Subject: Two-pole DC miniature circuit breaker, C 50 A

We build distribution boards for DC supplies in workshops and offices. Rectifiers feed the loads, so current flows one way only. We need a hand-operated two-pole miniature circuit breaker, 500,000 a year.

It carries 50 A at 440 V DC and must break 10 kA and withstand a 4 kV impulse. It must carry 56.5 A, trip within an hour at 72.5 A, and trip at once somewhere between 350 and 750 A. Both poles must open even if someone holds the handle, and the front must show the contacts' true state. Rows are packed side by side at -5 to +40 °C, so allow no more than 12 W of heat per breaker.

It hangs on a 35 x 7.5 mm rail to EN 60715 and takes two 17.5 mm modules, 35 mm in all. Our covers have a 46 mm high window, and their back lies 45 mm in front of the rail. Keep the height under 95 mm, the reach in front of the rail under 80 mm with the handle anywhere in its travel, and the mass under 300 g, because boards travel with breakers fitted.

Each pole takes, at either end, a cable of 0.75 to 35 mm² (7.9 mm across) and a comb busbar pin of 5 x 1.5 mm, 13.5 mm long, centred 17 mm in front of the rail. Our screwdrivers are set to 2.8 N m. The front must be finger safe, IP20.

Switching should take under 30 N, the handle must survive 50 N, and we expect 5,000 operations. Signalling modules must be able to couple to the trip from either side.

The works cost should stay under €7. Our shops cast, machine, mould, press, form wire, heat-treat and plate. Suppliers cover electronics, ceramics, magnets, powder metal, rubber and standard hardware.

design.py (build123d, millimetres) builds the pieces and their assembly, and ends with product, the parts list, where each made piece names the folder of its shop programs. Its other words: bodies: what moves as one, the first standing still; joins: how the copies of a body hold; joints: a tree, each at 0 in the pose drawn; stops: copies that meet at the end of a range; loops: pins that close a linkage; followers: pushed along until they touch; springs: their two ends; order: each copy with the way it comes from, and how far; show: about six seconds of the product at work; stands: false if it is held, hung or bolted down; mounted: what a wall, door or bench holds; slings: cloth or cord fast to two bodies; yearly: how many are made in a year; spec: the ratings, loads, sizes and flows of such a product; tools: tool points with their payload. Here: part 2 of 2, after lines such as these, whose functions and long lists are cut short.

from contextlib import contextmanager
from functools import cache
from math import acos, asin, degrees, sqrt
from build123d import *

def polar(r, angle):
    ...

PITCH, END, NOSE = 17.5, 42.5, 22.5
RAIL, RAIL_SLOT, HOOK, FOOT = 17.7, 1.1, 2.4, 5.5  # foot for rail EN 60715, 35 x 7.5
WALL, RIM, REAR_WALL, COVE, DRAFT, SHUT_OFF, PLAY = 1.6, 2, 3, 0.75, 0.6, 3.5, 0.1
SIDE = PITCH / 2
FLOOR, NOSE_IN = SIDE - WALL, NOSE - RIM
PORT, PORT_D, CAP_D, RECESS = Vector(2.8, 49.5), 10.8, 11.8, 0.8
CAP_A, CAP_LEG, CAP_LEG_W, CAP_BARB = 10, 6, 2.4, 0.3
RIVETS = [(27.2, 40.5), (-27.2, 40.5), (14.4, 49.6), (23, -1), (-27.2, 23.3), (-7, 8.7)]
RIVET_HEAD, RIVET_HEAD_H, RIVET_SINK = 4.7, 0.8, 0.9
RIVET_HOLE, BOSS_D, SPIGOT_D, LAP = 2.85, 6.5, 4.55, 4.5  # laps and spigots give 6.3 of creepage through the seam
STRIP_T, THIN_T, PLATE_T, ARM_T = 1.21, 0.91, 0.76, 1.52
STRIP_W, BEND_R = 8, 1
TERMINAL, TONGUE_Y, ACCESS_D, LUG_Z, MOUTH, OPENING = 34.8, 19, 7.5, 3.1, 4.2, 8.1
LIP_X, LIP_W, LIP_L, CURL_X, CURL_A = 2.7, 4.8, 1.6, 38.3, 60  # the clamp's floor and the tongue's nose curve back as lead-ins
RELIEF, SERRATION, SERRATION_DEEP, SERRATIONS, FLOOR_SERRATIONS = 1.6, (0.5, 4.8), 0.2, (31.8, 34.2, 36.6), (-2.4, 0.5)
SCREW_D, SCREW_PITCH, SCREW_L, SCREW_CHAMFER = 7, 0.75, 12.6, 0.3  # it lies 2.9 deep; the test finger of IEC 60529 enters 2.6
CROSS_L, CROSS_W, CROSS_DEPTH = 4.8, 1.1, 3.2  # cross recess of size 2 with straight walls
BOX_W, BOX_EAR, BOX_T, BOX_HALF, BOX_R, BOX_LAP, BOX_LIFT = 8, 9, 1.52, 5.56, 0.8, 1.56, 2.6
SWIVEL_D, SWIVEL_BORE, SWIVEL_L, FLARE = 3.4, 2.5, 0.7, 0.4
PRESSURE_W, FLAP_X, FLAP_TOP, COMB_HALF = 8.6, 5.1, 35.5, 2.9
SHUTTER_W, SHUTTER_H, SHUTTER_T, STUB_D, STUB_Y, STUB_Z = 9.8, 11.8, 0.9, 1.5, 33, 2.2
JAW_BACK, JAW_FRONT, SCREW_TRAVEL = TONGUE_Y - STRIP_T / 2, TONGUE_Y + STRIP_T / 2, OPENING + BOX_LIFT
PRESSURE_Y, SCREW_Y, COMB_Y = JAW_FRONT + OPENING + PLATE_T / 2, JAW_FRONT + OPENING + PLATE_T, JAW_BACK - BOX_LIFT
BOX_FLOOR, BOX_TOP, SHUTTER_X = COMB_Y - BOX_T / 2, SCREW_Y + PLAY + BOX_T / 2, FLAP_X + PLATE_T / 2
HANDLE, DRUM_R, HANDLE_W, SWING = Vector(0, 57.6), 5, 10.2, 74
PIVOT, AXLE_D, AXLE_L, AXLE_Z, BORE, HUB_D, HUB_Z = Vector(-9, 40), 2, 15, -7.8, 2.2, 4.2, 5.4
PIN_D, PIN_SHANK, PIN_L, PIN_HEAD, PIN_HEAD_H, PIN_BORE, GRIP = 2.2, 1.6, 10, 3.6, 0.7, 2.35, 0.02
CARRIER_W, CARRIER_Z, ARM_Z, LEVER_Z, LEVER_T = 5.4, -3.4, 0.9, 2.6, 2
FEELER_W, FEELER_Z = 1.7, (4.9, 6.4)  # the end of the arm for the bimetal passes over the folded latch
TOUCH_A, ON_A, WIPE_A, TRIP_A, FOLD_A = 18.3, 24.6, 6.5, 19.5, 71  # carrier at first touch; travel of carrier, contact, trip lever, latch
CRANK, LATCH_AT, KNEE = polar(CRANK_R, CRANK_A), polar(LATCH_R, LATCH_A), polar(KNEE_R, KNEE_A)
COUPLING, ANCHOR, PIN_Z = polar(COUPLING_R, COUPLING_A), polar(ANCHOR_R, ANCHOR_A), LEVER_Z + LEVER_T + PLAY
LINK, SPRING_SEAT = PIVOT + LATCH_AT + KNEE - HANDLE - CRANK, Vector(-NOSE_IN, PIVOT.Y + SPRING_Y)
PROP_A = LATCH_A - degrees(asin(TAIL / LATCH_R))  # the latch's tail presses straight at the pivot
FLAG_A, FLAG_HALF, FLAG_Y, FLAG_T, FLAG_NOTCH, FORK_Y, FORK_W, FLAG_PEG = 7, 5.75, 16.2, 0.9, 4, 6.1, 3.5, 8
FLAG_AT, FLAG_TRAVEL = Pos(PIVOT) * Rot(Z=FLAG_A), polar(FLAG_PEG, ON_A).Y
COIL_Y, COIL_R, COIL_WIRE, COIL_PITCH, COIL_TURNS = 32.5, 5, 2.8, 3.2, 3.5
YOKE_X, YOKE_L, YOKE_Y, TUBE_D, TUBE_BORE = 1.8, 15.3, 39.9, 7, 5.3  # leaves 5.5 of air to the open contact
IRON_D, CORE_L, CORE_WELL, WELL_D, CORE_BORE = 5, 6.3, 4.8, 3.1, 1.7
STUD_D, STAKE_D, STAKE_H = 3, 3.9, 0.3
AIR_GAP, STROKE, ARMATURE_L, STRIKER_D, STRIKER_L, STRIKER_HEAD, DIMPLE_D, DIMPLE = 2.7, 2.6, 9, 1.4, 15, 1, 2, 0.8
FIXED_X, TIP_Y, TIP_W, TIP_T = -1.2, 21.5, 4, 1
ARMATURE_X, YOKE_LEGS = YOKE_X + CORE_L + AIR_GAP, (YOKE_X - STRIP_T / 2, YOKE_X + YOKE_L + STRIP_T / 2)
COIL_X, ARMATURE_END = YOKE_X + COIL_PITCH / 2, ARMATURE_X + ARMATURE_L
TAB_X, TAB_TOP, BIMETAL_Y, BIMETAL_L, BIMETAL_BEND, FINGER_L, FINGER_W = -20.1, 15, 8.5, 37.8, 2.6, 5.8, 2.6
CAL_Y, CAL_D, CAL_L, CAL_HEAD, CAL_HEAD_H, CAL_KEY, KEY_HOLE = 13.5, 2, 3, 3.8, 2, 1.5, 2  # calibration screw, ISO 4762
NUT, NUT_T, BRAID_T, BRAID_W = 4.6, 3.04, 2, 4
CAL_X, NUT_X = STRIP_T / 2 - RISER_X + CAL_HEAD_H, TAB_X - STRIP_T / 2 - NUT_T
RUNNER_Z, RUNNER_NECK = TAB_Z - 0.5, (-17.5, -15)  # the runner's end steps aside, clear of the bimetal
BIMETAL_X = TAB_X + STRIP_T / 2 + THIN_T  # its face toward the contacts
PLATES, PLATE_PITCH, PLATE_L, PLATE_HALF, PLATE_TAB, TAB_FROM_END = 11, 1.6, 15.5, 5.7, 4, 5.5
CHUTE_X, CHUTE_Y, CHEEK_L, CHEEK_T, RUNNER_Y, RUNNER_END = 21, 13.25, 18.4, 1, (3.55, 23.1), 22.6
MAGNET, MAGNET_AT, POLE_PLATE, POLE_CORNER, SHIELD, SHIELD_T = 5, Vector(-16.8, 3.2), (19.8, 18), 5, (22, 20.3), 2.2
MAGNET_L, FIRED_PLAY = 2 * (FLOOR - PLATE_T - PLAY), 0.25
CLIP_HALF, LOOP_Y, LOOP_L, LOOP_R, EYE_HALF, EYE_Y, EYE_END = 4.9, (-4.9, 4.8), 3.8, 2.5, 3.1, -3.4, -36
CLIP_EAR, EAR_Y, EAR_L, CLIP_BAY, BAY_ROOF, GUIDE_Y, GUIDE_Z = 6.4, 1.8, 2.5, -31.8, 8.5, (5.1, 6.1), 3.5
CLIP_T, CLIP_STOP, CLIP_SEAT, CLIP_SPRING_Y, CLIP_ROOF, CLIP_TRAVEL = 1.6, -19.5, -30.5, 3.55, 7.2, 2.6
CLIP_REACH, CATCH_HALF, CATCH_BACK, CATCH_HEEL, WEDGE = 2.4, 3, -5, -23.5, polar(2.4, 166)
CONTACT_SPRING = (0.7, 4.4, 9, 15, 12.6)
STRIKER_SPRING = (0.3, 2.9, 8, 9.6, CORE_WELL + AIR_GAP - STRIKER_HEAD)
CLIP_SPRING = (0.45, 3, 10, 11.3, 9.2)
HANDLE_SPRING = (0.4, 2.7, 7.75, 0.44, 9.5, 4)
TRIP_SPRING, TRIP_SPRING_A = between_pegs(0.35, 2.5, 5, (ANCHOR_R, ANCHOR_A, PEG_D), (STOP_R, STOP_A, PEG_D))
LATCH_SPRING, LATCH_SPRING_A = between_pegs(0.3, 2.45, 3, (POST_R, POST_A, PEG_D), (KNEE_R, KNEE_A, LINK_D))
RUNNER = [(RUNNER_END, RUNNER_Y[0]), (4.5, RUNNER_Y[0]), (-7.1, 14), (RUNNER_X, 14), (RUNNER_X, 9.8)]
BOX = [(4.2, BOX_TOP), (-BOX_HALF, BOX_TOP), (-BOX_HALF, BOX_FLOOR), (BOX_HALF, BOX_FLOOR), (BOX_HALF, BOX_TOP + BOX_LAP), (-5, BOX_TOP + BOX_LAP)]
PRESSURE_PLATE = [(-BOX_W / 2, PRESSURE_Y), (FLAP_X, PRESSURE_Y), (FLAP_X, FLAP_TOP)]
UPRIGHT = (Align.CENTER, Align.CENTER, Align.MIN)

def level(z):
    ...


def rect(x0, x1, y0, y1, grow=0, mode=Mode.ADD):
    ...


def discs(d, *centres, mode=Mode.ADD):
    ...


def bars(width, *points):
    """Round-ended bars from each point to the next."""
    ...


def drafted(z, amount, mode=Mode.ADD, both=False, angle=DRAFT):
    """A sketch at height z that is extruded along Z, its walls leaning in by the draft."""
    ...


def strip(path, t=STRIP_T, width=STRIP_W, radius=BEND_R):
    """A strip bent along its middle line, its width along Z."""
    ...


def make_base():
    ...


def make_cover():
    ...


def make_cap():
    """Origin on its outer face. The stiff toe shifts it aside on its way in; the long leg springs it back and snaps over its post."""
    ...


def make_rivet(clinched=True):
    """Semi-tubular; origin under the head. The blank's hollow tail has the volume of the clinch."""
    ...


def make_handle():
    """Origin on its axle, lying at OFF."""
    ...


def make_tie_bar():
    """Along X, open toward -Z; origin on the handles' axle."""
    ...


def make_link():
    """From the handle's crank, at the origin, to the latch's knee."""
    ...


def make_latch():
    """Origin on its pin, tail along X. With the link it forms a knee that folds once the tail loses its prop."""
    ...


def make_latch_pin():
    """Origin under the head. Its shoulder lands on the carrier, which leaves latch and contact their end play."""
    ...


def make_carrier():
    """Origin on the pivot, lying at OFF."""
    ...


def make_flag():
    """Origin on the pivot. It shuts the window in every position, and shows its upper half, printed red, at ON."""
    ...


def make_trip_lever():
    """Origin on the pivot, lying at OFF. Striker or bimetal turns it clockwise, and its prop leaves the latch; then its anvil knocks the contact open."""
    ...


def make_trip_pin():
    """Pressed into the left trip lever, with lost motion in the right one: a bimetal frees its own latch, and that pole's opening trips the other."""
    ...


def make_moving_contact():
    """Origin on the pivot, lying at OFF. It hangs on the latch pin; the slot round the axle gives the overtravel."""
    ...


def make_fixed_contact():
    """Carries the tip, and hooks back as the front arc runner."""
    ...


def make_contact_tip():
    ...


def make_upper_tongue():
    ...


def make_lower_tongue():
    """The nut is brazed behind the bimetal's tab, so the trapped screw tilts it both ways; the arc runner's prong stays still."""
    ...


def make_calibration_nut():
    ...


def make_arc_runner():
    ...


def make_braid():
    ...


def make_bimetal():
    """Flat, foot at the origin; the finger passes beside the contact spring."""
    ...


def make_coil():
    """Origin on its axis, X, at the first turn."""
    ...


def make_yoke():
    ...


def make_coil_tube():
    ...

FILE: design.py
def make_core(staked=True):
    """The blank's stud is longer by the volume of the staked head."""
    head = STAKE_D if staked else STUD_D
    with BuildPart() as part:
        with BuildSketch(Plane.XZ):
            rect(0, IRON_D / 2, 0, CORE_L)
            rect(0, STUD_D / 2, -STRIP_T, 0)
            rect(0, head / 2, -STRIP_T - STAKE_H * (STAKE_D / head) ** 2, -STRIP_T)
        revolve(axis=Axis.Z)
        with Locations((0, 0, CORE_L)):
            CounterBoreHole(CORE_BORE / 2, WELL_D / 2, CORE_WELL)
    return part.part


def make_armature():
    with BuildPart() as part:
        Cylinder(IRON_D / 2, ARMATURE_L, align=UPRIGHT)
        chamfer(part.edges().filter_by(GeomType.CIRCLE), 0.2)
        with Locations((0, 0, 0), (0, 0, ARMATURE_L)):  # either end has room for the vestige of the striker's gate
            Cylinder(DIMPLE_D / 2, 2 * DIMPLE, mode=Mode.SUBTRACT)
    return part.part


def make_striker():
    """Origin where its head lies on the armature."""
    with BuildPart() as part:
        with BuildSketch(Plane.XZ):
            rect(0, STRIKER_D / 2, -STRIKER_L, 0)
            rect(0, 1, STROKE - AIR_GAP - CORE_WELL, 0)  # guides the spring, and lands first so that the armature can't stick
            rect(0, STRIKER_SPRING[1] / 2, -STRIKER_HEAD, 0)
        revolve(axis=Axis.Z)
    return part.part


def make_splitter_plate():
    """Origin between its tabs; the notch draws the arc in."""
    front = TAB_FROM_END - PLATE_L
    with BuildPart() as part:
        with BuildSketch() as flat:
            Polygon((front + 7, 0), (TAB_FROM_END, 0), (TAB_FROM_END, PLATE_HALF), (front, PLATE_HALF), (front, 3.4), (front + 7, 0.7), align=None)
            rect(-PLATE_TAB / 2, PLATE_TAB / 2, 0, FLOOR - PLAY)
            mirror(about=Plane.XZ)
            fillet([v for v in flat.vertices() if abs(v.Y) > 0.1 and (abs(v.X) > PLATE_TAB / 2 + PLAY or abs(v.Y) > PLATE_HALF + PLAY)], 0.4)
        extrude(amount=PLATE_T / 2, both=True)
    return part.part


def make_chute_cheek():
    with BuildPart() as part:
        with BuildSketch():
            RectangleRounded(2 * TAB_FROM_END, CHEEK_L, 0.5)
            with GridLocations(0, PLATE_PITCH, 1, PLATES):
                Rectangle(PLATE_TAB - PLAY, PLATE_T, mode=Mode.SUBTRACT)
        extrude(amount=CHEEK_T)
    return part.part


def make_magnet():
    """Magnetised along Z; the groove marks its north end."""
    with BuildPart() as part:
        Box(MAGNET, MAGNET, MAGNET_L)
        chamfer(part.edges().filter_by(Axis.Z), 0.3)
        with Locations((0, 0, MAGNET_L / 2)):
            Box(1, MAGNET, 0.8, mode=Mode.SUBTRACT)
    return part.part


def make_pole_plate():
    with BuildPart() as part:
        with BuildSketch() as flat:
            Rectangle(*POLE_PLATE, align=Align.MIN)
            chamfer(flat.vertices().group_by(Axis.X)[-1].sort_by(Axis.Y)[-1], POLE_CORNER)  # keeps its distance from the coil's pad
            fillet(flat.vertices(), 0.6)
            discs(BOSS_D + 0.2, Vector(RIVETS[-1]) - MAGNET_AT, mode=Mode.SUBTRACT)
        extrude(amount=PLATE_T / 2, both=True)
    return part.part


def make_arc_shield():
    with BuildPart() as part:
        with BuildSketch() as flat:
            Rectangle(*SHIELD, align=Align.MIN)
            rect(0, MAGNET, 0, MAGNET, grow=FIRED_PLAY, mode=Mode.SUBTRACT)
            with Locations(Vector(RUNNER_NECK[1], RUNNER[-2][1]) - MAGNET_AT):  # way for the arc runner's end
                rect(-MAGNET, 0.5, -1, 1, mode=Mode.SUBTRACT)
            fillet(flat.vertices(), 0.5)
            discs(BOSS_D + 2 * FIRED_PLAY, Vector(RIVETS[-1]) - MAGNET_AT, mode=Mode.SUBTRACT)
        extrude(amount=SHIELD_T / 2, both=True)
    return part.part


def lip_reliefs():
    with BuildSketch(mode=Mode.PRIVATE) as flat:
        for x in ((LIP_W + RELIEF) / 2, -(LIP_W + RELIEF) / 2):
            bars(RELIEF, (x, LIP_X), (x, BOX_W))
    return flat.sketch


def make_box_clamp():
    """Folded from strip and case hardened; the thread runs through both lapped ends."""
    with BuildPart() as part:
        add(strip(BOX, BOX_T, BOX_W, BOX_R))
        with BuildSketch(Plane.XZ.offset(-BOX_TOP), Plane.XZ.offset(-BOX_TOP - BOX_LAP)):  # ears round the thread
            Circle(BOX_EAR / 2)
            Rectangle(BOX_W, BOX_EAR, mode=Mode.INTERSECT)
        extrude(amount=BOX_T / 2, both=True)
        with BuildSketch(Plane.XZ.offset(-BOX_TOP)):
            Circle(SCREW_D / 2)
        extrude(amount=2 * BOX_T, both=True, mode=Mode.SUBTRACT)
        with BuildSketch(Plane.XZ.offset(-BOX_FLOOR)):
            add(lip_reliefs())
            rect(-LIP_W / 2, LIP_W / 2, LIP_X, BOX_W)
        extrude(amount=BOX_T / 2, both=True, mode=Mode.SUBTRACT)
        with BuildSketch(Plane.XZ.offset(-COMB_Y)), Locations([(0, z) for z in FLOOR_SERRATIONS]):
            Rectangle(*SERRATION, rotation=90)
        extrude(amount=SERRATION_DEEP, mode=Mode.SUBTRACT)
        with BuildSketch(Plane.YZ), Locations((COMB_Y - BOX_T - BOX_R, LIP_X)):  # rounded lip, which keeps the busbar's pin from going behind the floor
            Circle(BOX_R + BOX_T)
            Circle(BOX_R, mode=Mode.SUBTRACT)
            Rectangle(BOX_W, BOX_W, align=Align.MIN, mode=Mode.INTERSECT)
            rect(-LIP_L, 0, BOX_R, BOX_R + BOX_T)
        extrude(amount=LIP_W / 2, both=True)
    return part.part


def cross_recess():
    with BuildSketch() as cross:
        Rectangle(CROSS_L, CROSS_W)
        Rectangle(CROSS_W, CROSS_L)
        RegularPolygon(1.7, 4)
    return cross.sketch


def make_terminal_screw(flared=True):
    """Headless, M7 x 0.75; origin on the end that pushes the plate. Its hollow stud is flared on an anvil slid into the box clamp."""
    flare, bore, stud = FLARE * flared, SWIVEL_BORE / 2, SWIVEL_D / 2
    with BuildPart() as part:
        Cylinder(SCREW_D / 2, SCREW_L, align=UPRIGHT)
        chamfer(part.edges().filter_by(GeomType.CIRCLE), SCREW_CHAMFER)
        with BuildSketch(Plane.XZ):
            Polygon((bore, 0), (bore, FLARE - SWIVEL_L), (bore + flare, -SWIVEL_L), (stud + flare, -SWIVEL_L), (stud, FLARE - SWIVEL_L), (stud, 0), align=None)
        revolve(axis=Axis.Z)
        with BuildSketch(level(SCREW_L)):
            add(cross_recess())
        extrude(amount=-CROSS_DEPTH, mode=Mode.SUBTRACT)
    return part.part


def make_pressure_plate():
    """Swivels on the screw's stud, which lies sunk in it; its upturned flap carries the shutter."""
    with BuildPart() as part:
        add(strip(PRESSURE_PLATE, PLATE_T, PRESSURE_W, BOX_R))
        with Locations(Plane.XZ.offset(PLATE_T / 2 - PRESSURE_Y)):
            CounterSinkHole(SWIVEL_D / 2 + PLAY, SWIVEL_D / 2 + PLAY + FLARE, counter_sink_angle=90)
        with BuildSketch(Plane.YZ.offset(SHUTTER_X)):
            discs(STUB_D, (STUB_Y, STUB_Z), (STUB_Y, -STUB_Z))
        extrude(amount=-PLATE_T, mode=Mode.SUBTRACT)
    return part.part


def make_shutter():
    """Insulates the flap, and closes the cable mouth down to the conductor."""
    with BuildPart() as part:
        with BuildSketch(Plane.YZ.offset(SHUTTER_X)), Locations((JAW_FRONT + OPENING + SHUTTER_H / 2, 0)):
            RectangleRounded(SHUTTER_H, SHUTTER_W, 0.5)
        extrude(amount=SHUTTER_T)
        with BuildSketch(Plane.YZ.offset(SHUTTER_X)):
            discs(STUB_D + 3 * GRIP, (STUB_Y, STUB_Z), (STUB_Y, -STUB_Z))
        extrude(amount=-PLATE_T)
    return part.part


def clip_eye():
    """Room for a screwdriver's blade, between the cheeks of the clip's head."""
    with BuildPart() as part:
        for end, y in ((EYE_END, EYE_Y), (CLIP_BAY - 2.1, CLIP_T + 0.2)):
            with BuildSketch(Plane.YZ.offset(-END)) as section:
                rect(y, BAY_ROOF, -EYE_HALF, EYE_HALF)
                fillet(section.vertices(), LOOP_R - WALL)
            extrude(amount=end + END, taper=DRAFT)
    return part.part


def make_rail_clip():
    """Its head is a rounded loop, open toward the front, with an ear on each cheek."""
    lug, tip, grip, back = CLIP_SEAT + CLIP_SPRING[4], CLIP_REACH - RAIL, -RAIL_SLOT - 0.15, CLIP_BAY - 0.5
    rear, front = LOOP_Y
    bevel = [(0.6 - END, front), (-END, front - 0.8)]
    with BuildPart() as part:
        with drafted(0, CLIP_HALF, both=True):
            Polygon((-END, rear), (LOOP_L - END, rear), (LOOP_L - END, -1), (EYE_END - 0.3, 0.2), (back, 0.2), (back, front), *bevel, align=None)
        fillet([edge for edge in part.edges() if edge.center().Y < rear + PLAY and abs(edge.center().Z) > EYE_HALF], LOOP_R)
        with drafted(0, CLIP_EAR, both=True):
            Polygon((-END, EAR_Y), (EAR_L - END, EAR_Y), (EAR_L - END, front), *bevel, align=None)
        with drafted(0, CLIP_HALF, both=True):  # slide, and catch with a lead-in of 36 degrees
            rect(back - 1, CLIP_STOP, 0.2, CLIP_T + 0.2)
            Polygon((CATCH_HEEL, grip), (CATCH_HEEL, -2.8), (-20.4, CATCH_BACK), (-RAIL, CATCH_BACK), (tip, -1.7), (tip, grip), align=None)
        with drafted(0, CATCH_HALF, both=True):  # neck between the lips of the foot, and a wedge that meets the rail 0.5 before the stop
            rect(CATCH_HEEL, CLIP_STOP - 0.2, -2, 1)
            with Locations((tip - 0.5, grip)):
                Polygon((0, 0), WEDGE, (-5, WEDGE.Y), (-5, -0.3), (0, -0.3), align=None)
        with BuildSketch():
            rect(lug, CLIP_STOP - 0.2, 1, 5)
        extrude(amount=CLIP_SPRING[1] / 2, both=True)
        add(clip_eye(), mode=Mode.SUBTRACT)
    return part.part


def make_coil_spring(wire, outer, coils, free, fitted):
    with BuildPart() as part:
        with BuildSketch():
            Circle(outer / 2)
            Circle(outer / 2 - wire, mode=Mode.SUBTRACT)
        extrude(amount=fitted)
    return part.part


def make_torsion_spring(wire, radius, turns, pitch, fixed, moving):
    """Wound clockwise and upward from (radius, 0, 0); the close coils are drawn as a ring."""
    with BuildPart() as part:
        with BuildSketch(level(-wire / 2 - 0.02)):
            Circle(radius + wire / 2 + 0.02)
            Circle(radius - wire / 2 - 0.02, mode=Mode.SUBTRACT)
        extrude(amount=turns * pitch + wire + 0.04)
        for turned, length in ((0, fixed), (turns, -moving)):
            with BuildSketch(Plane(polar(radius, -360 * turned) + (0, 0, turned * pitch), z_dir=polar(1, 90 - 360 * turned))):
                Circle(wire / 2)
            extrude(amount=length)
    return part.part


def make_axle():
    with BuildPart() as part:
        Cylinder(AXLE_D / 2, AXLE_L, align=UPRIGHT)
        chamfer(part.edges().filter_by(GeomType.CIRCLE), 0.2)
    return part.part


def make_calibration_screw():
    with BuildPart() as part:
        Cylinder(CAL_D / 2, CAL_L, align=(Align.CENTER, Align.CENTER, Align.MAX))
        Cylinder(CAL_HEAD / 2, CAL_HEAD_H, align=UPRIGHT)
        with BuildSketch(level(CAL_HEAD_H)):
            RegularPolygon(CAL_KEY / 2, 6, major_radius=False)
        extrude(amount=-1.1, mode=Mode.SUBTRACT)
    return part.part


# Places
POLES = [Location(Plane((x, 0, END), x_dir=(0, 0, 1), z_dir=(1, 0, 0))) for x in (-SIDE, SIDE)]
LEFT, RIGHT = POLES
TERMINALS = [pole * Rot(Y=turn) * Pos(TERMINAL, 0) for pole in POLES for turn in (0, 180)]
# Current runs up the left pole and down the right one; north ends that face outward drive both arcs into their chutes
MAGNETS = [pole * Pos(MAGNET_AT + (MAGNET / 2, MAGNET / 2)) * Rot(X=turn) for pole, turn in zip(POLES, (180, 0))]
ALONG_X, ALONG_Y = Location(Plane.YZ), Rot(X=-90)  # turn a piece's Z onto the pole's X or Y
HANDLE_SPRING_AT = Pos(HANDLE) * Pos(Z=0.35 - FLOOR) * Rot(Z=-90)
TRIP_SPRING_AT = Pos(PIVOT) * Pos(Z=CARRIER_Z + 0.25) * Rot(Z=TRIP_SPRING_A)
LATCH_SPRING_AT = Pos(PIVOT + LATCH_AT) * Pos(Z=ARM_Z + PLAY) * Rot(Z=LATCH_SPRING_A)
CONTACT_SPRING_AT = Pos(SPRING_SEAT) * ALONG_X
STRIKER_SPRING_AT = Pos(YOKE_X + CORE_L - CORE_WELL, COIL_Y) * ALONG_X
CLIP_SPRING_AT = Pos(CLIP_SEAT, CLIP_SPRING_Y) * ALONG_X


def both(piece, *places):
    return [pole * place * piece for pole in POLES for place in places or [Pos()]]


if __name__ == "__main__":
    rivet, cap, magnet = make_rivet(), make_cap(), make_magnet()
    box, screw, pad, shutter = make_box_clamp(), make_terminal_screw(), make_pressure_plate(), make_shutter()
    assembly = Compound(children=[
        *both(make_base()),  # Base
        *both(make_cover()),  # Cover
        *[RIGHT * Pos(*at, SIDE - RIVET_SINK) * rivet for at in RIVETS],  # Rivet
        LEFT * Pos(PORT) * Pos(Z=-SIDE) * Rot(Z=CAP_A) * cap,  # Cap-1
        RIGHT * Pos(PORT) * Pos(Z=SIDE) * Rot(Z=CAP_A) * Rot(X=180) * cap,  # Cap-2
        *both(make_axle(), Pos(HANDLE) * Pos(Z=AXLE_Z), Pos(PIVOT) * Pos(Z=AXLE_Z)),  # Axle
        *both(make_handle(), Pos(HANDLE)),  # Handle
        Pos(0, -HANDLE.Y, END) * Rot(X=90 + SWING / 2) * make_tie_bar(),  # Tie bar-1
        *both(make_torsion_spring(*HANDLE_SPRING), HANDLE_SPRING_AT),  # Handle spring
        *both(make_link(), Location(Plane(HANDLE + CRANK, x_dir=LINK, z_dir=(0, 0, 1)))),  # Link
        *both(make_carrier(), Pos(PIVOT)),  # Carrier
        *both(make_flag(), FLAG_AT),  # Flag
        *both(make_moving_contact(), Pos(PIVOT)),  # Moving contact
        *both(make_latch(), Pos(PIVOT + LATCH_AT) * Rot(Z=PROP_A - 90)),  # Latch
        *both(make_torsion_spring(*LATCH_SPRING), LATCH_SPRING_AT),  # Latch spring
        *both(make_latch_pin(), Pos(PIVOT + LATCH_AT) * Pos(Z=PIN_Z)),  # Latch pin
        *both(make_trip_lever(), Pos(PIVOT)),  # Trip lever
        *both(make_torsion_spring(*TRIP_SPRING), TRIP_SPRING_AT),  # Trip spring
        LEFT * Pos(PIVOT + COUPLING) * make_trip_pin(),  # Trip pin-1
        *both(make_coil_spring(*CONTACT_SPRING), CONTACT_SPRING_AT),  # Contact spring
        *both(make_fixed_contact()),  # Fixed contact
        *both(make_contact_tip(), Pos(FIXED_X - STRIP_T / 2 - TIP_T, TIP_Y) * ALONG_X),  # Contact tip
        *both(make_coil(), Pos(COIL_X, COIL_Y)),  # Coil
        *both(make_upper_tongue()),  # Upper tongue
        *both(make_yoke()),  # Yoke
        *both(make_coil_tube(), Pos(YOKE_X, COIL_Y) * ALONG_X),  # Coil tube
        *both(make_core(), Pos(YOKE_X, COIL_Y) * ALONG_X),  # Core
        *both(make_coil_spring(*STRIKER_SPRING), STRIKER_SPRING_AT),  # Striker spring
        *both(make_striker(), Pos(ARMATURE_X, COIL_Y) * ALONG_X),  # Striker
        *both(make_armature(), Pos(ARMATURE_X, COIL_Y) * ALONG_X),  # Armature
        *both(make_lower_tongue()),  # Lower tongue
        *both(make_bimetal(), Pos(BIMETAL_X - THIN_T, BIMETAL_Y, FEELER_Z[1] - STRIP_W) * ALONG_X),  # Bimetal
        *both(make_calibration_nut(), Pos(NUT_X, CAL_Y) * ALONG_X),  # Calibration nut
        *both(make_calibration_screw(), Pos(CAL_X, CAL_Y) * Rot(Y=-90)),  # Calibration screw
        *both(make_braid(), Pos(Z=(ARM_T + BRAID_W) / 2)),  # Braid
        *both(make_arc_runner()),  # Arc runner
        *both(make_splitter_plate(), *[Pos(CHUTE_X - TAB_FROM_END, CHUTE_Y) * at * ALONG_Y for at in GridLocations(0, PLATE_PITCH, 1, PLATES)]),  # Splitter plate
        *both(make_chute_cheek(), *[Pos(CHUTE_X - TAB_FROM_END, CHUTE_Y, z) for z in (-PLATE_HALF - CHEEK_T, PLATE_HALF)]),  # Chute cheek
        *[at * magnet for at in MAGNETS],  # Magnet
        *both(make_pole_plate(), *[Pos(MAGNET_AT) * Pos(Z=s * (FLOOR - PLAY - PLATE_T / 2)) for s in (-1, 1)]),  # Pole plate
        *both(make_arc_shield(), *[Pos(MAGNET_AT) * Pos(Z=s * (FLOOR - PLAY - PLATE_T - SHIELD_T / 2)) for s in (-1, 1)]),  # Arc shield
        *[at * Rot(Y=90) * box for at in TERMINALS],  # Box clamp
        *[at * Pos(0, SCREW_Y) * ALONG_Y * Rot(Z=30) * screw for at in TERMINALS],  # Terminal screw
        *[at * pad for at in TERMINALS],  # Pressure plate
        *[at * shutter for at in TERMINALS],  # Shutter
        RIGHT * make_rail_clip(),  # Rail clip-1
        RIGHT * CLIP_SPRING_AT * make_coil_spring(*CLIP_SPRING),  # Clip spring-1
    ])


def spot(place, x, y, z=0):
    """A point of a pole or terminal, in the product's frame."""
    return list((place * Pos(x, y, z)).position)


def of(n, *names):
    return [f"{name}-{n}" for name in names]


def twin(*names):
    return [*of(1, *names), *of(2, *names)]


def hinge(name, on, moves, at, way, **more):
    return {"name": name, "type": "hinge", "on": on, "moves": moves, "at": spot(LEFT, *at), "axis": [way, 0, 0], **more}


def slide(name, on, moves, at, axis, travel, **more):
    return {"name": name, "type": "slide", "on": on, "moves": moves, "at": at, "axis": axis, "range": [0, travel], **more}


def stop(joint, at, *between):
    return {"joint": joint, "at": at, "between": between}


def pushes(copy, sizes, place, body):
    return {"copy": copy, "from": ["frame", spot(place, 0, 0)], "to": [body, spot(place, 0, 0, sizes[-1])]}


def twists(copy, sizes, place, first, second):
    _, radius, turns, pitch, fixed, moving = sizes
    return {"copy": copy, "from": [first, spot(place, radius, fixed)], "to": [second, spot(place * Rot(Z=-360 * turns), radius, -moving, turns * pitch)]}


def put(copies, way=(1, 0, 0), travel=30):
    return {"put": copies, "from": list(way), "travel": travel}


def group(name, first, *steps):
    return {"group": name, "steps": [{"put": first}, *steps]}


UP, DOWN, FRONT, BACK, FROM_LEFT = (0, 0, 1), (0, 0, -1), (0, -1, 0), (0, 1, 0), (-1, 0, 0)
FLAG_WAY, FORK_WAY = [tuple(Vector(way).rotate(Axis.X, FLAG_A)) for way in (DOWN, FRONT)]
pieces = {name: {"folder": name.lower().replace(" ", "_"), "material": material, "finish": finish} for material, finish, *names in (
    ("PA6-GF30 V0", "#d4d4d0 plastic", "Base", "Cover"),
    ("PA6-GF30 V0", "black plastic", "Handle", "Rail clip"),
    ("PA6 V0", "#d4d4d0 plastic", "Cap"),
    ("PA6 V0", "black plastic", "Tie bar", "Shutter"),
    ("PBT-GF30 V0", "#1a5c2e plastic", "Flag"),
    ("PBT-GF30 V0", "#ece6d2 plastic", "Carrier", "Trip pin", "Coil tube", "Striker"),
    ("PBT-GF30 V0 with PTFE", "#ece6d2 plastic", "Trip lever"),
    ("PPS-GF40", "#7a5a34 plastic", "Latch"),
    ("copper ETP", "copper", "Upper tongue", "Lower tongue", "Fixed contact", "Arc runner"),
    ("enamelled copper ETP", "copper", "Coil"),
    ("copper ETP", "silver", "Moving contact"),
    ("silver contact AgSnO2", "silver", "Contact tip"),
    ("bimetal strip steel", "stainless steel", "Bimetal"),
    ("stainless steel 304", "stainless steel", "Link"),
    ("steel DC01", "zinc steel", "Box clamp", "Yoke", "Pole plate", "Calibration nut"),
    ("steel DC01", "blackened steel", "Pressure plate"),
    ("steel DC01", "nickel", "Splitter plate"),
    ("cold-heading steel C10C", "zinc steel", "Rivet", "Core", "Armature", "Latch pin"),
    ("bolt steel 23MnB4", "blackened steel", "Terminal screw"),
    ("spring steel", "steel", "Contact spring", "Striker spring", "Clip spring", "Handle spring", "Trip spring", "Latch spring"),
    ("magnet SmCo", "steel", "Magnet"),
    ("ceramic steatite", "white ceramic", "Arc shield"),
    ("vulcanised fibre", "#a8402c plastic", "Chute cheek")) for name in names}
for name in ("Rivet", "Core", "Terminal screw"):
    pieces[name]["set"] = True
for name, male, ends in (("Terminal screw", True, [(0, 0, SCREW_L), (0, 0, 0)]),
                         ("Box clamp", False, [(0, BOX_TOP + BOX_LAP + BOX_T / 2, 0), (0, BOX_TOP - BOX_T / 2, 0)])):
    pieces[name]["threads"] = [{"male": male, "d": SCREW_D, "pitch": SCREW_PITCH, "from": ends[0], "to": ends[1]}]

bodies = {"frame": [], "handles": [*twin("Handle"), "Tie bar-1"], "links": twin("Link"), "latches": twin("Latch"),
          "carriers": twin("Carrier", "Latch pin"), "flags": twin("Flag"), "contacts": twin("Moving contact"),
          "trip levers": [*twin("Trip lever"), "Trip pin-1"], "clip": ["Rail clip-1"]}
ON, OFF = {"switch": SWING, "latch": 0}, {"switch": 0, "latch": 0}
joints = [hinge("switch", "frame", "handles", HANDLE, -1, range=[0, SWING], after={"latch": 0}),
          hinge("link", "handles", "links", HANDLE + CRANK, 1),
          hinge("carrier", "frame", "carriers", PIVOT, 1, range=[0, ON_A], after={"latch": 0}),
          hinge("latch", "carriers", "latches", PIVOT + LATCH_AT, -1, range=[0, FOLD_A],
                after={"switch": 62, "armature 1": STROKE}, holds_by=of(1, "Trip lever", "Latch")),
          hinge("overtravel", "carriers", "contacts", PIVOT + LATCH_AT, -1, range=[0, WIPE_A]),
          hinge("trip", "carriers", "trip levers", PIVOT, -1, range=[0, TRIP_A], after=ON),
          slide("flag", "frame", "flags", spot(LEFT * FLAG_AT, 0, FLAG_Y), FLAG_WAY, FLAG_TRAVEL, after={"latch": 0}),
          slide("clip", "frame", "clip", spot(RIGHT, CLIP_SEAT, 1), DOWN, CLIP_TRAVEL)]
loops = [{"between": ["links", "latches"], "at": spot(LEFT, *(PIVOT + LATCH_AT + KNEE + (0, 0, LEVER_Z + 1))), "axis": [1, 0, 0]},
         {"between": ["flags", "carriers"], "type": "slot", "at": spot(LEFT * FLAG_AT, 0, FLAG_PEG, -HUB_Z - 1), "axis": [1, 0, 0], "along": FORK_WAY}]
followers = [{"joint": "trip", "between": of(1, "Trip lever", "Striker", "Latch", "Bimetal"), "toward": -1},
             {"joint": "overtravel", "between": of(1, "Moving contact", "Contact tip", "Trip lever"), "toward": -1}]
stops = [stop("carrier", 0, "Moving contact-1", "Base-1"), stop("overtravel", 0, "Moving contact-1", "Axle-2"),
         *[stop("switch", at, "Handle-1", "Base-1") for at in (0, SWING)],
         *[stop("trip", at, "Trip lever-1", "Carrier-1") for at in (0, TRIP_A)],
         *[stop("clip", at, "Rail clip-1", "Base-2") for at in (0, CLIP_TRAVEL)]]
rivets = [f"Rivet-{k + 1}" for k in range(len(RIVETS))]
joins = [["Cap-1", "Base-1", "snap"], ["Cap-2", "Cover-2", "snap"], ["Trip pin-1", "Trip lever-1", "press"],
         *[[copy, "Base-1", "stake"] for copy in rivets]]
springs = [pushes("Clip spring-1", CLIP_SPRING, RIGHT * CLIP_SPRING_AT, "clip")]
slings, order = [], []

# Each screw pushes its plate onto the cable and draws its box clamp against the busbar; its last turns lift the empty clamp
for n, place in enumerate(TERMINALS, 1):
    pole, upper, at = (n + 1) // 2, n % 2, spot(place, 0, PRESSURE_Y)
    tongue, outward = (f"Upper tongue-{pole}", UP) if upper else (f"Lower tongue-{pole}", DOWN)
    bodies |= {f"clamp {n}": of(n, "Box clamp"), f"screw {n}": of(n, "Terminal screw"), f"plate {n}": of(n, "Pressure plate", "Shutter")}
    joins += [[*of(n, "Shutter", "Pressure plate"), "press"]]
    joints += [slide(f"lift {n}", "frame", f"clamp {n}", at, FRONT, BOX_LIFT, after={f"tighten {n}": 1440}),
               {"name": f"tighten {n}", "type": "screw", "on": f"clamp {n}", "moves": f"screw {n}", "at": at, "axis": BACK,
                "pitch": SCREW_PITCH, "range": [0, 360 * SCREW_TRAVEL / SCREW_PITCH]},
               slide(f"press {n}", f"clamp {n}", f"plate {n}", at, BACK, SCREW_TRAVEL)]
    loops += [{"between": [f"screw {n}", f"plate {n}"], "at": at, "axis": BACK}]  # the stud, staked with play
    stops += [stop(f"lift {n}", 0, f"Box clamp-{n}", f"Base-{pole}"), stop(f"lift {n}", BOX_LIFT, f"Box clamp-{n}", tongue)]
    followers += [{"joint": f"lift {n}", "between": [f"Pressure plate-{n}", tongue], "pushed": True}]
    order += [group(f"terminal {n}", of(n, "Box clamp"), put(of(n, "Pressure plate"), outward), put(of(n, "Terminal screw"), FRONT),
                    put(of(n, "Shutter"), outward))]

for n, pole in enumerate(POLES, 1):
    armature, overload, first, second = f"armature {n}", f"overload {n}", 2 * n - 1, 2 * n
    plates = [f"Splitter plate-{PLATES * (n - 1) + k + 1}" for k in range(PLATES)]
    bodies[armature] = of(n, "Armature", "Striker")
    joints += [slide(armature, "frame", armature, spot(pole, ARMATURE_X, COIL_Y), DOWN, STROKE)]
    stops += [stop(armature, 0, *of(n, "Armature", "Base")), stop(armature, STROKE, *of(n, "Striker", "Core"))]
    bodies[overload] = of(n, "Bimetal", "Braid")
    joints += [hinge(overload, "frame", overload, (BIMETAL_X - THIN_T / 2, TAB_TOP, PITCH * (n - 1) + 1), -1, range=[0, BIMETAL_BEND],
                     flexes=f"Bimetal-{n}", holds_by="load", after=ON if pole is LEFT else OFF)]
    slings += [[f"Braid-{n}", overload, "contacts"]]  # a slack copper braid that carries current and no load
    springs += [pushes(f"Contact spring-{n}", CONTACT_SPRING, pole * CONTACT_SPRING_AT, "contacts"),
                pushes(f"Striker spring-{n}", STRIKER_SPRING, pole * STRIKER_SPRING_AT, armature),
                twists(f"Handle spring-{n}", HANDLE_SPRING, pole * HANDLE_SPRING_AT, "frame", "handles"),
                twists(f"Trip spring-{n}", TRIP_SPRING, pole * TRIP_SPRING_AT, "carriers", "trip levers"),
                twists(f"Latch spring-{n}", LATCH_SPRING, pole * LATCH_SPRING_AT, "carriers", "latches")]
    joins += [[*of(n, a, b), how] for a, b, how in (
        ("Coil", "Upper tongue", "weld"), ("Coil", "Fixed contact", "weld"), ("Contact tip", "Fixed contact", "solder"),
        ("Bimetal", "Lower tongue", "solder"), ("Arc runner", "Lower tongue", "solder"), ("Braid", "Bimetal", "weld"),
        ("Braid", "Moving contact", "solder"), ("Core", "Yoke", "stake"), ("Latch pin", "Carrier", "press"), ("Lower tongue", "Base", "press"),
        ("Calibration nut", "Lower tongue", "solder"), ("Calibration screw", "Base", "glue"))]  # locking lacquer on the head, once it is set
    joins += [["Tie bar-1", f"Handle-{n}", "snap"], *[[f"Axle-{k}", f"Base-{n}", "press"] for k in (first, second)]]
    joins += [[plate, f"Chute cheek-{k}", "press"] for plate in plates for k in (first, second)]
    order += [
        group(f"chute {n}", of(first, "Chute cheek"), put(plates), put(of(second, "Chute cheek"))),
        group(f"magnetic {n}", of(n, "Fixed contact"), put(of(n, "Contact tip"), DOWN), put(of(n, "Coil"), FRONT), put(of(n, "Upper tongue"), UP),
              put(of(n, "Coil tube"), UP), put(of(n, "Yoke"), FRONT),
              *[put(of(n, name), UP) for name in ("Core", "Striker spring", "Striker", "Armature")], put([f"@terminal {first}"], UP)),
        group(f"calibration {n}", of(n, "Calibration nut"), put(of(n, "Calibration screw"), DOWN)),
        group(f"thermal {n}", of(n, "Lower tongue"), put([f"@calibration {n}"]), put(of(n, "Bimetal"), UP), put(of(n, "Arc runner"), UP),
              put(of(n, "Braid")), put(of(n, "Moving contact"), FROM_LEFT), put([f"@terminal {second}"], DOWN)),
        group(f"mechanism {n}", of(n, "Carrier"), put(of(n, "Trip spring")), put([f"@thermal {n}"]),
              *[put(of(n, name)) for name in ("Latch spring", "Latch", "Latch pin")], put(of(n, "Contact spring"), DOWN)),
        group(f"pole {n}", of(n, "Base"), put([*of(first, "Pole plate", "Axle"), *of(second, "Axle")]), put(of(first, "Arc shield")),
              put(of(n, "Magnet", "Flag")), *[put([f"@{name} {n}"]) for name in ("chute", "mechanism", "magnetic")],
              *[put(of(n, name)) for name in ("Trip lever", "Handle spring", "Handle", "Link")],
              put(of(second, "Arc shield")), put(of(second, "Pole plate")),
              *[put([copy]) for copy in ("Rail clip-1", "Clip spring-1") if pole is RIGHT], put(of(n, "Cover")))]

order += [{"put": ["@pole 1"]}, put(["Trip pin-1"]), put(["@pole 2"]), put(rivets, travel=45),
          put(["Cap-1"], FROM_LEFT), put(["Cap-2"]), put(["Tie bar-1"], Vector(FRONT).rotate(Axis.X, SWING / 2))]

product = {
    "name": "Two-pole DC miniature circuit breaker, C 50 A",
    "yearly": 500000,
    "pieces": {**pieces,
               "Axle": {"bought": f"ISO2338 {AXLE_D}x{AXLE_L}"},
               "Calibration screw": {"bought": f"ISO4762 M{CAL_D}x{CAL_L}"},
               "Braid": {"bought": "bare flat copper braid 6 mm2, cut to length", "material": "braided copper cord", "finish": "copper", "grams": 1}},
    "bodies": bodies, "joins": joins, "joints": joints, "stops": stops, "loops": loops, "followers": followers,
    "springs": springs, "slings": slings, "order": order,
    "show": [{"move": ON, "seconds": 1.2}, {"move": OFF, "seconds": 0.8}, {"move": ON, "seconds": 1.2},
             {"move": {**ON, "armature 1": STROKE}, "seconds": 0.8},
             {"move": {"switch": SWING, "carrier": 0}, "seconds": 0.6},
             {"move": {"switch": 0, "carrier": 0, "armature 1": 0}, "seconds": 1},
             {"move": OFF, "seconds": 0.4}],
    "stands": False, "mounted": twin("Base", "Cover"),
    "spec": {"mates": [["Base-2", "DIN foot", spot(RIGHT, 0, 0), FRONT],
                       *[[f"Base-{n}", "comb terminal", spot(pole, -END, COMB_Y + BOX_LIFT / 2), UP] for n, pole in enumerate(POLES, 1)]],
             "swap": {"pull": FRONT, "grip": "Cover-2", "release": "clip", "live": False, "tools": True},  # it tilts off the fixed hook
             "volts": 440, "amps": 50, "ka": 10, "bil_kv": 4, "watts_lost": 8.9, "ip": 20, "grams": 230, "size": [35, 75, 85],
             "loads": [{"joint": "tighten 1", "newton_metres": 2.8}, {"joint": "switch", "newtons": 50}],
             "work": [{"drive": "switch", "by": "finger", "out": "carrier", "travel": 24}]},
}
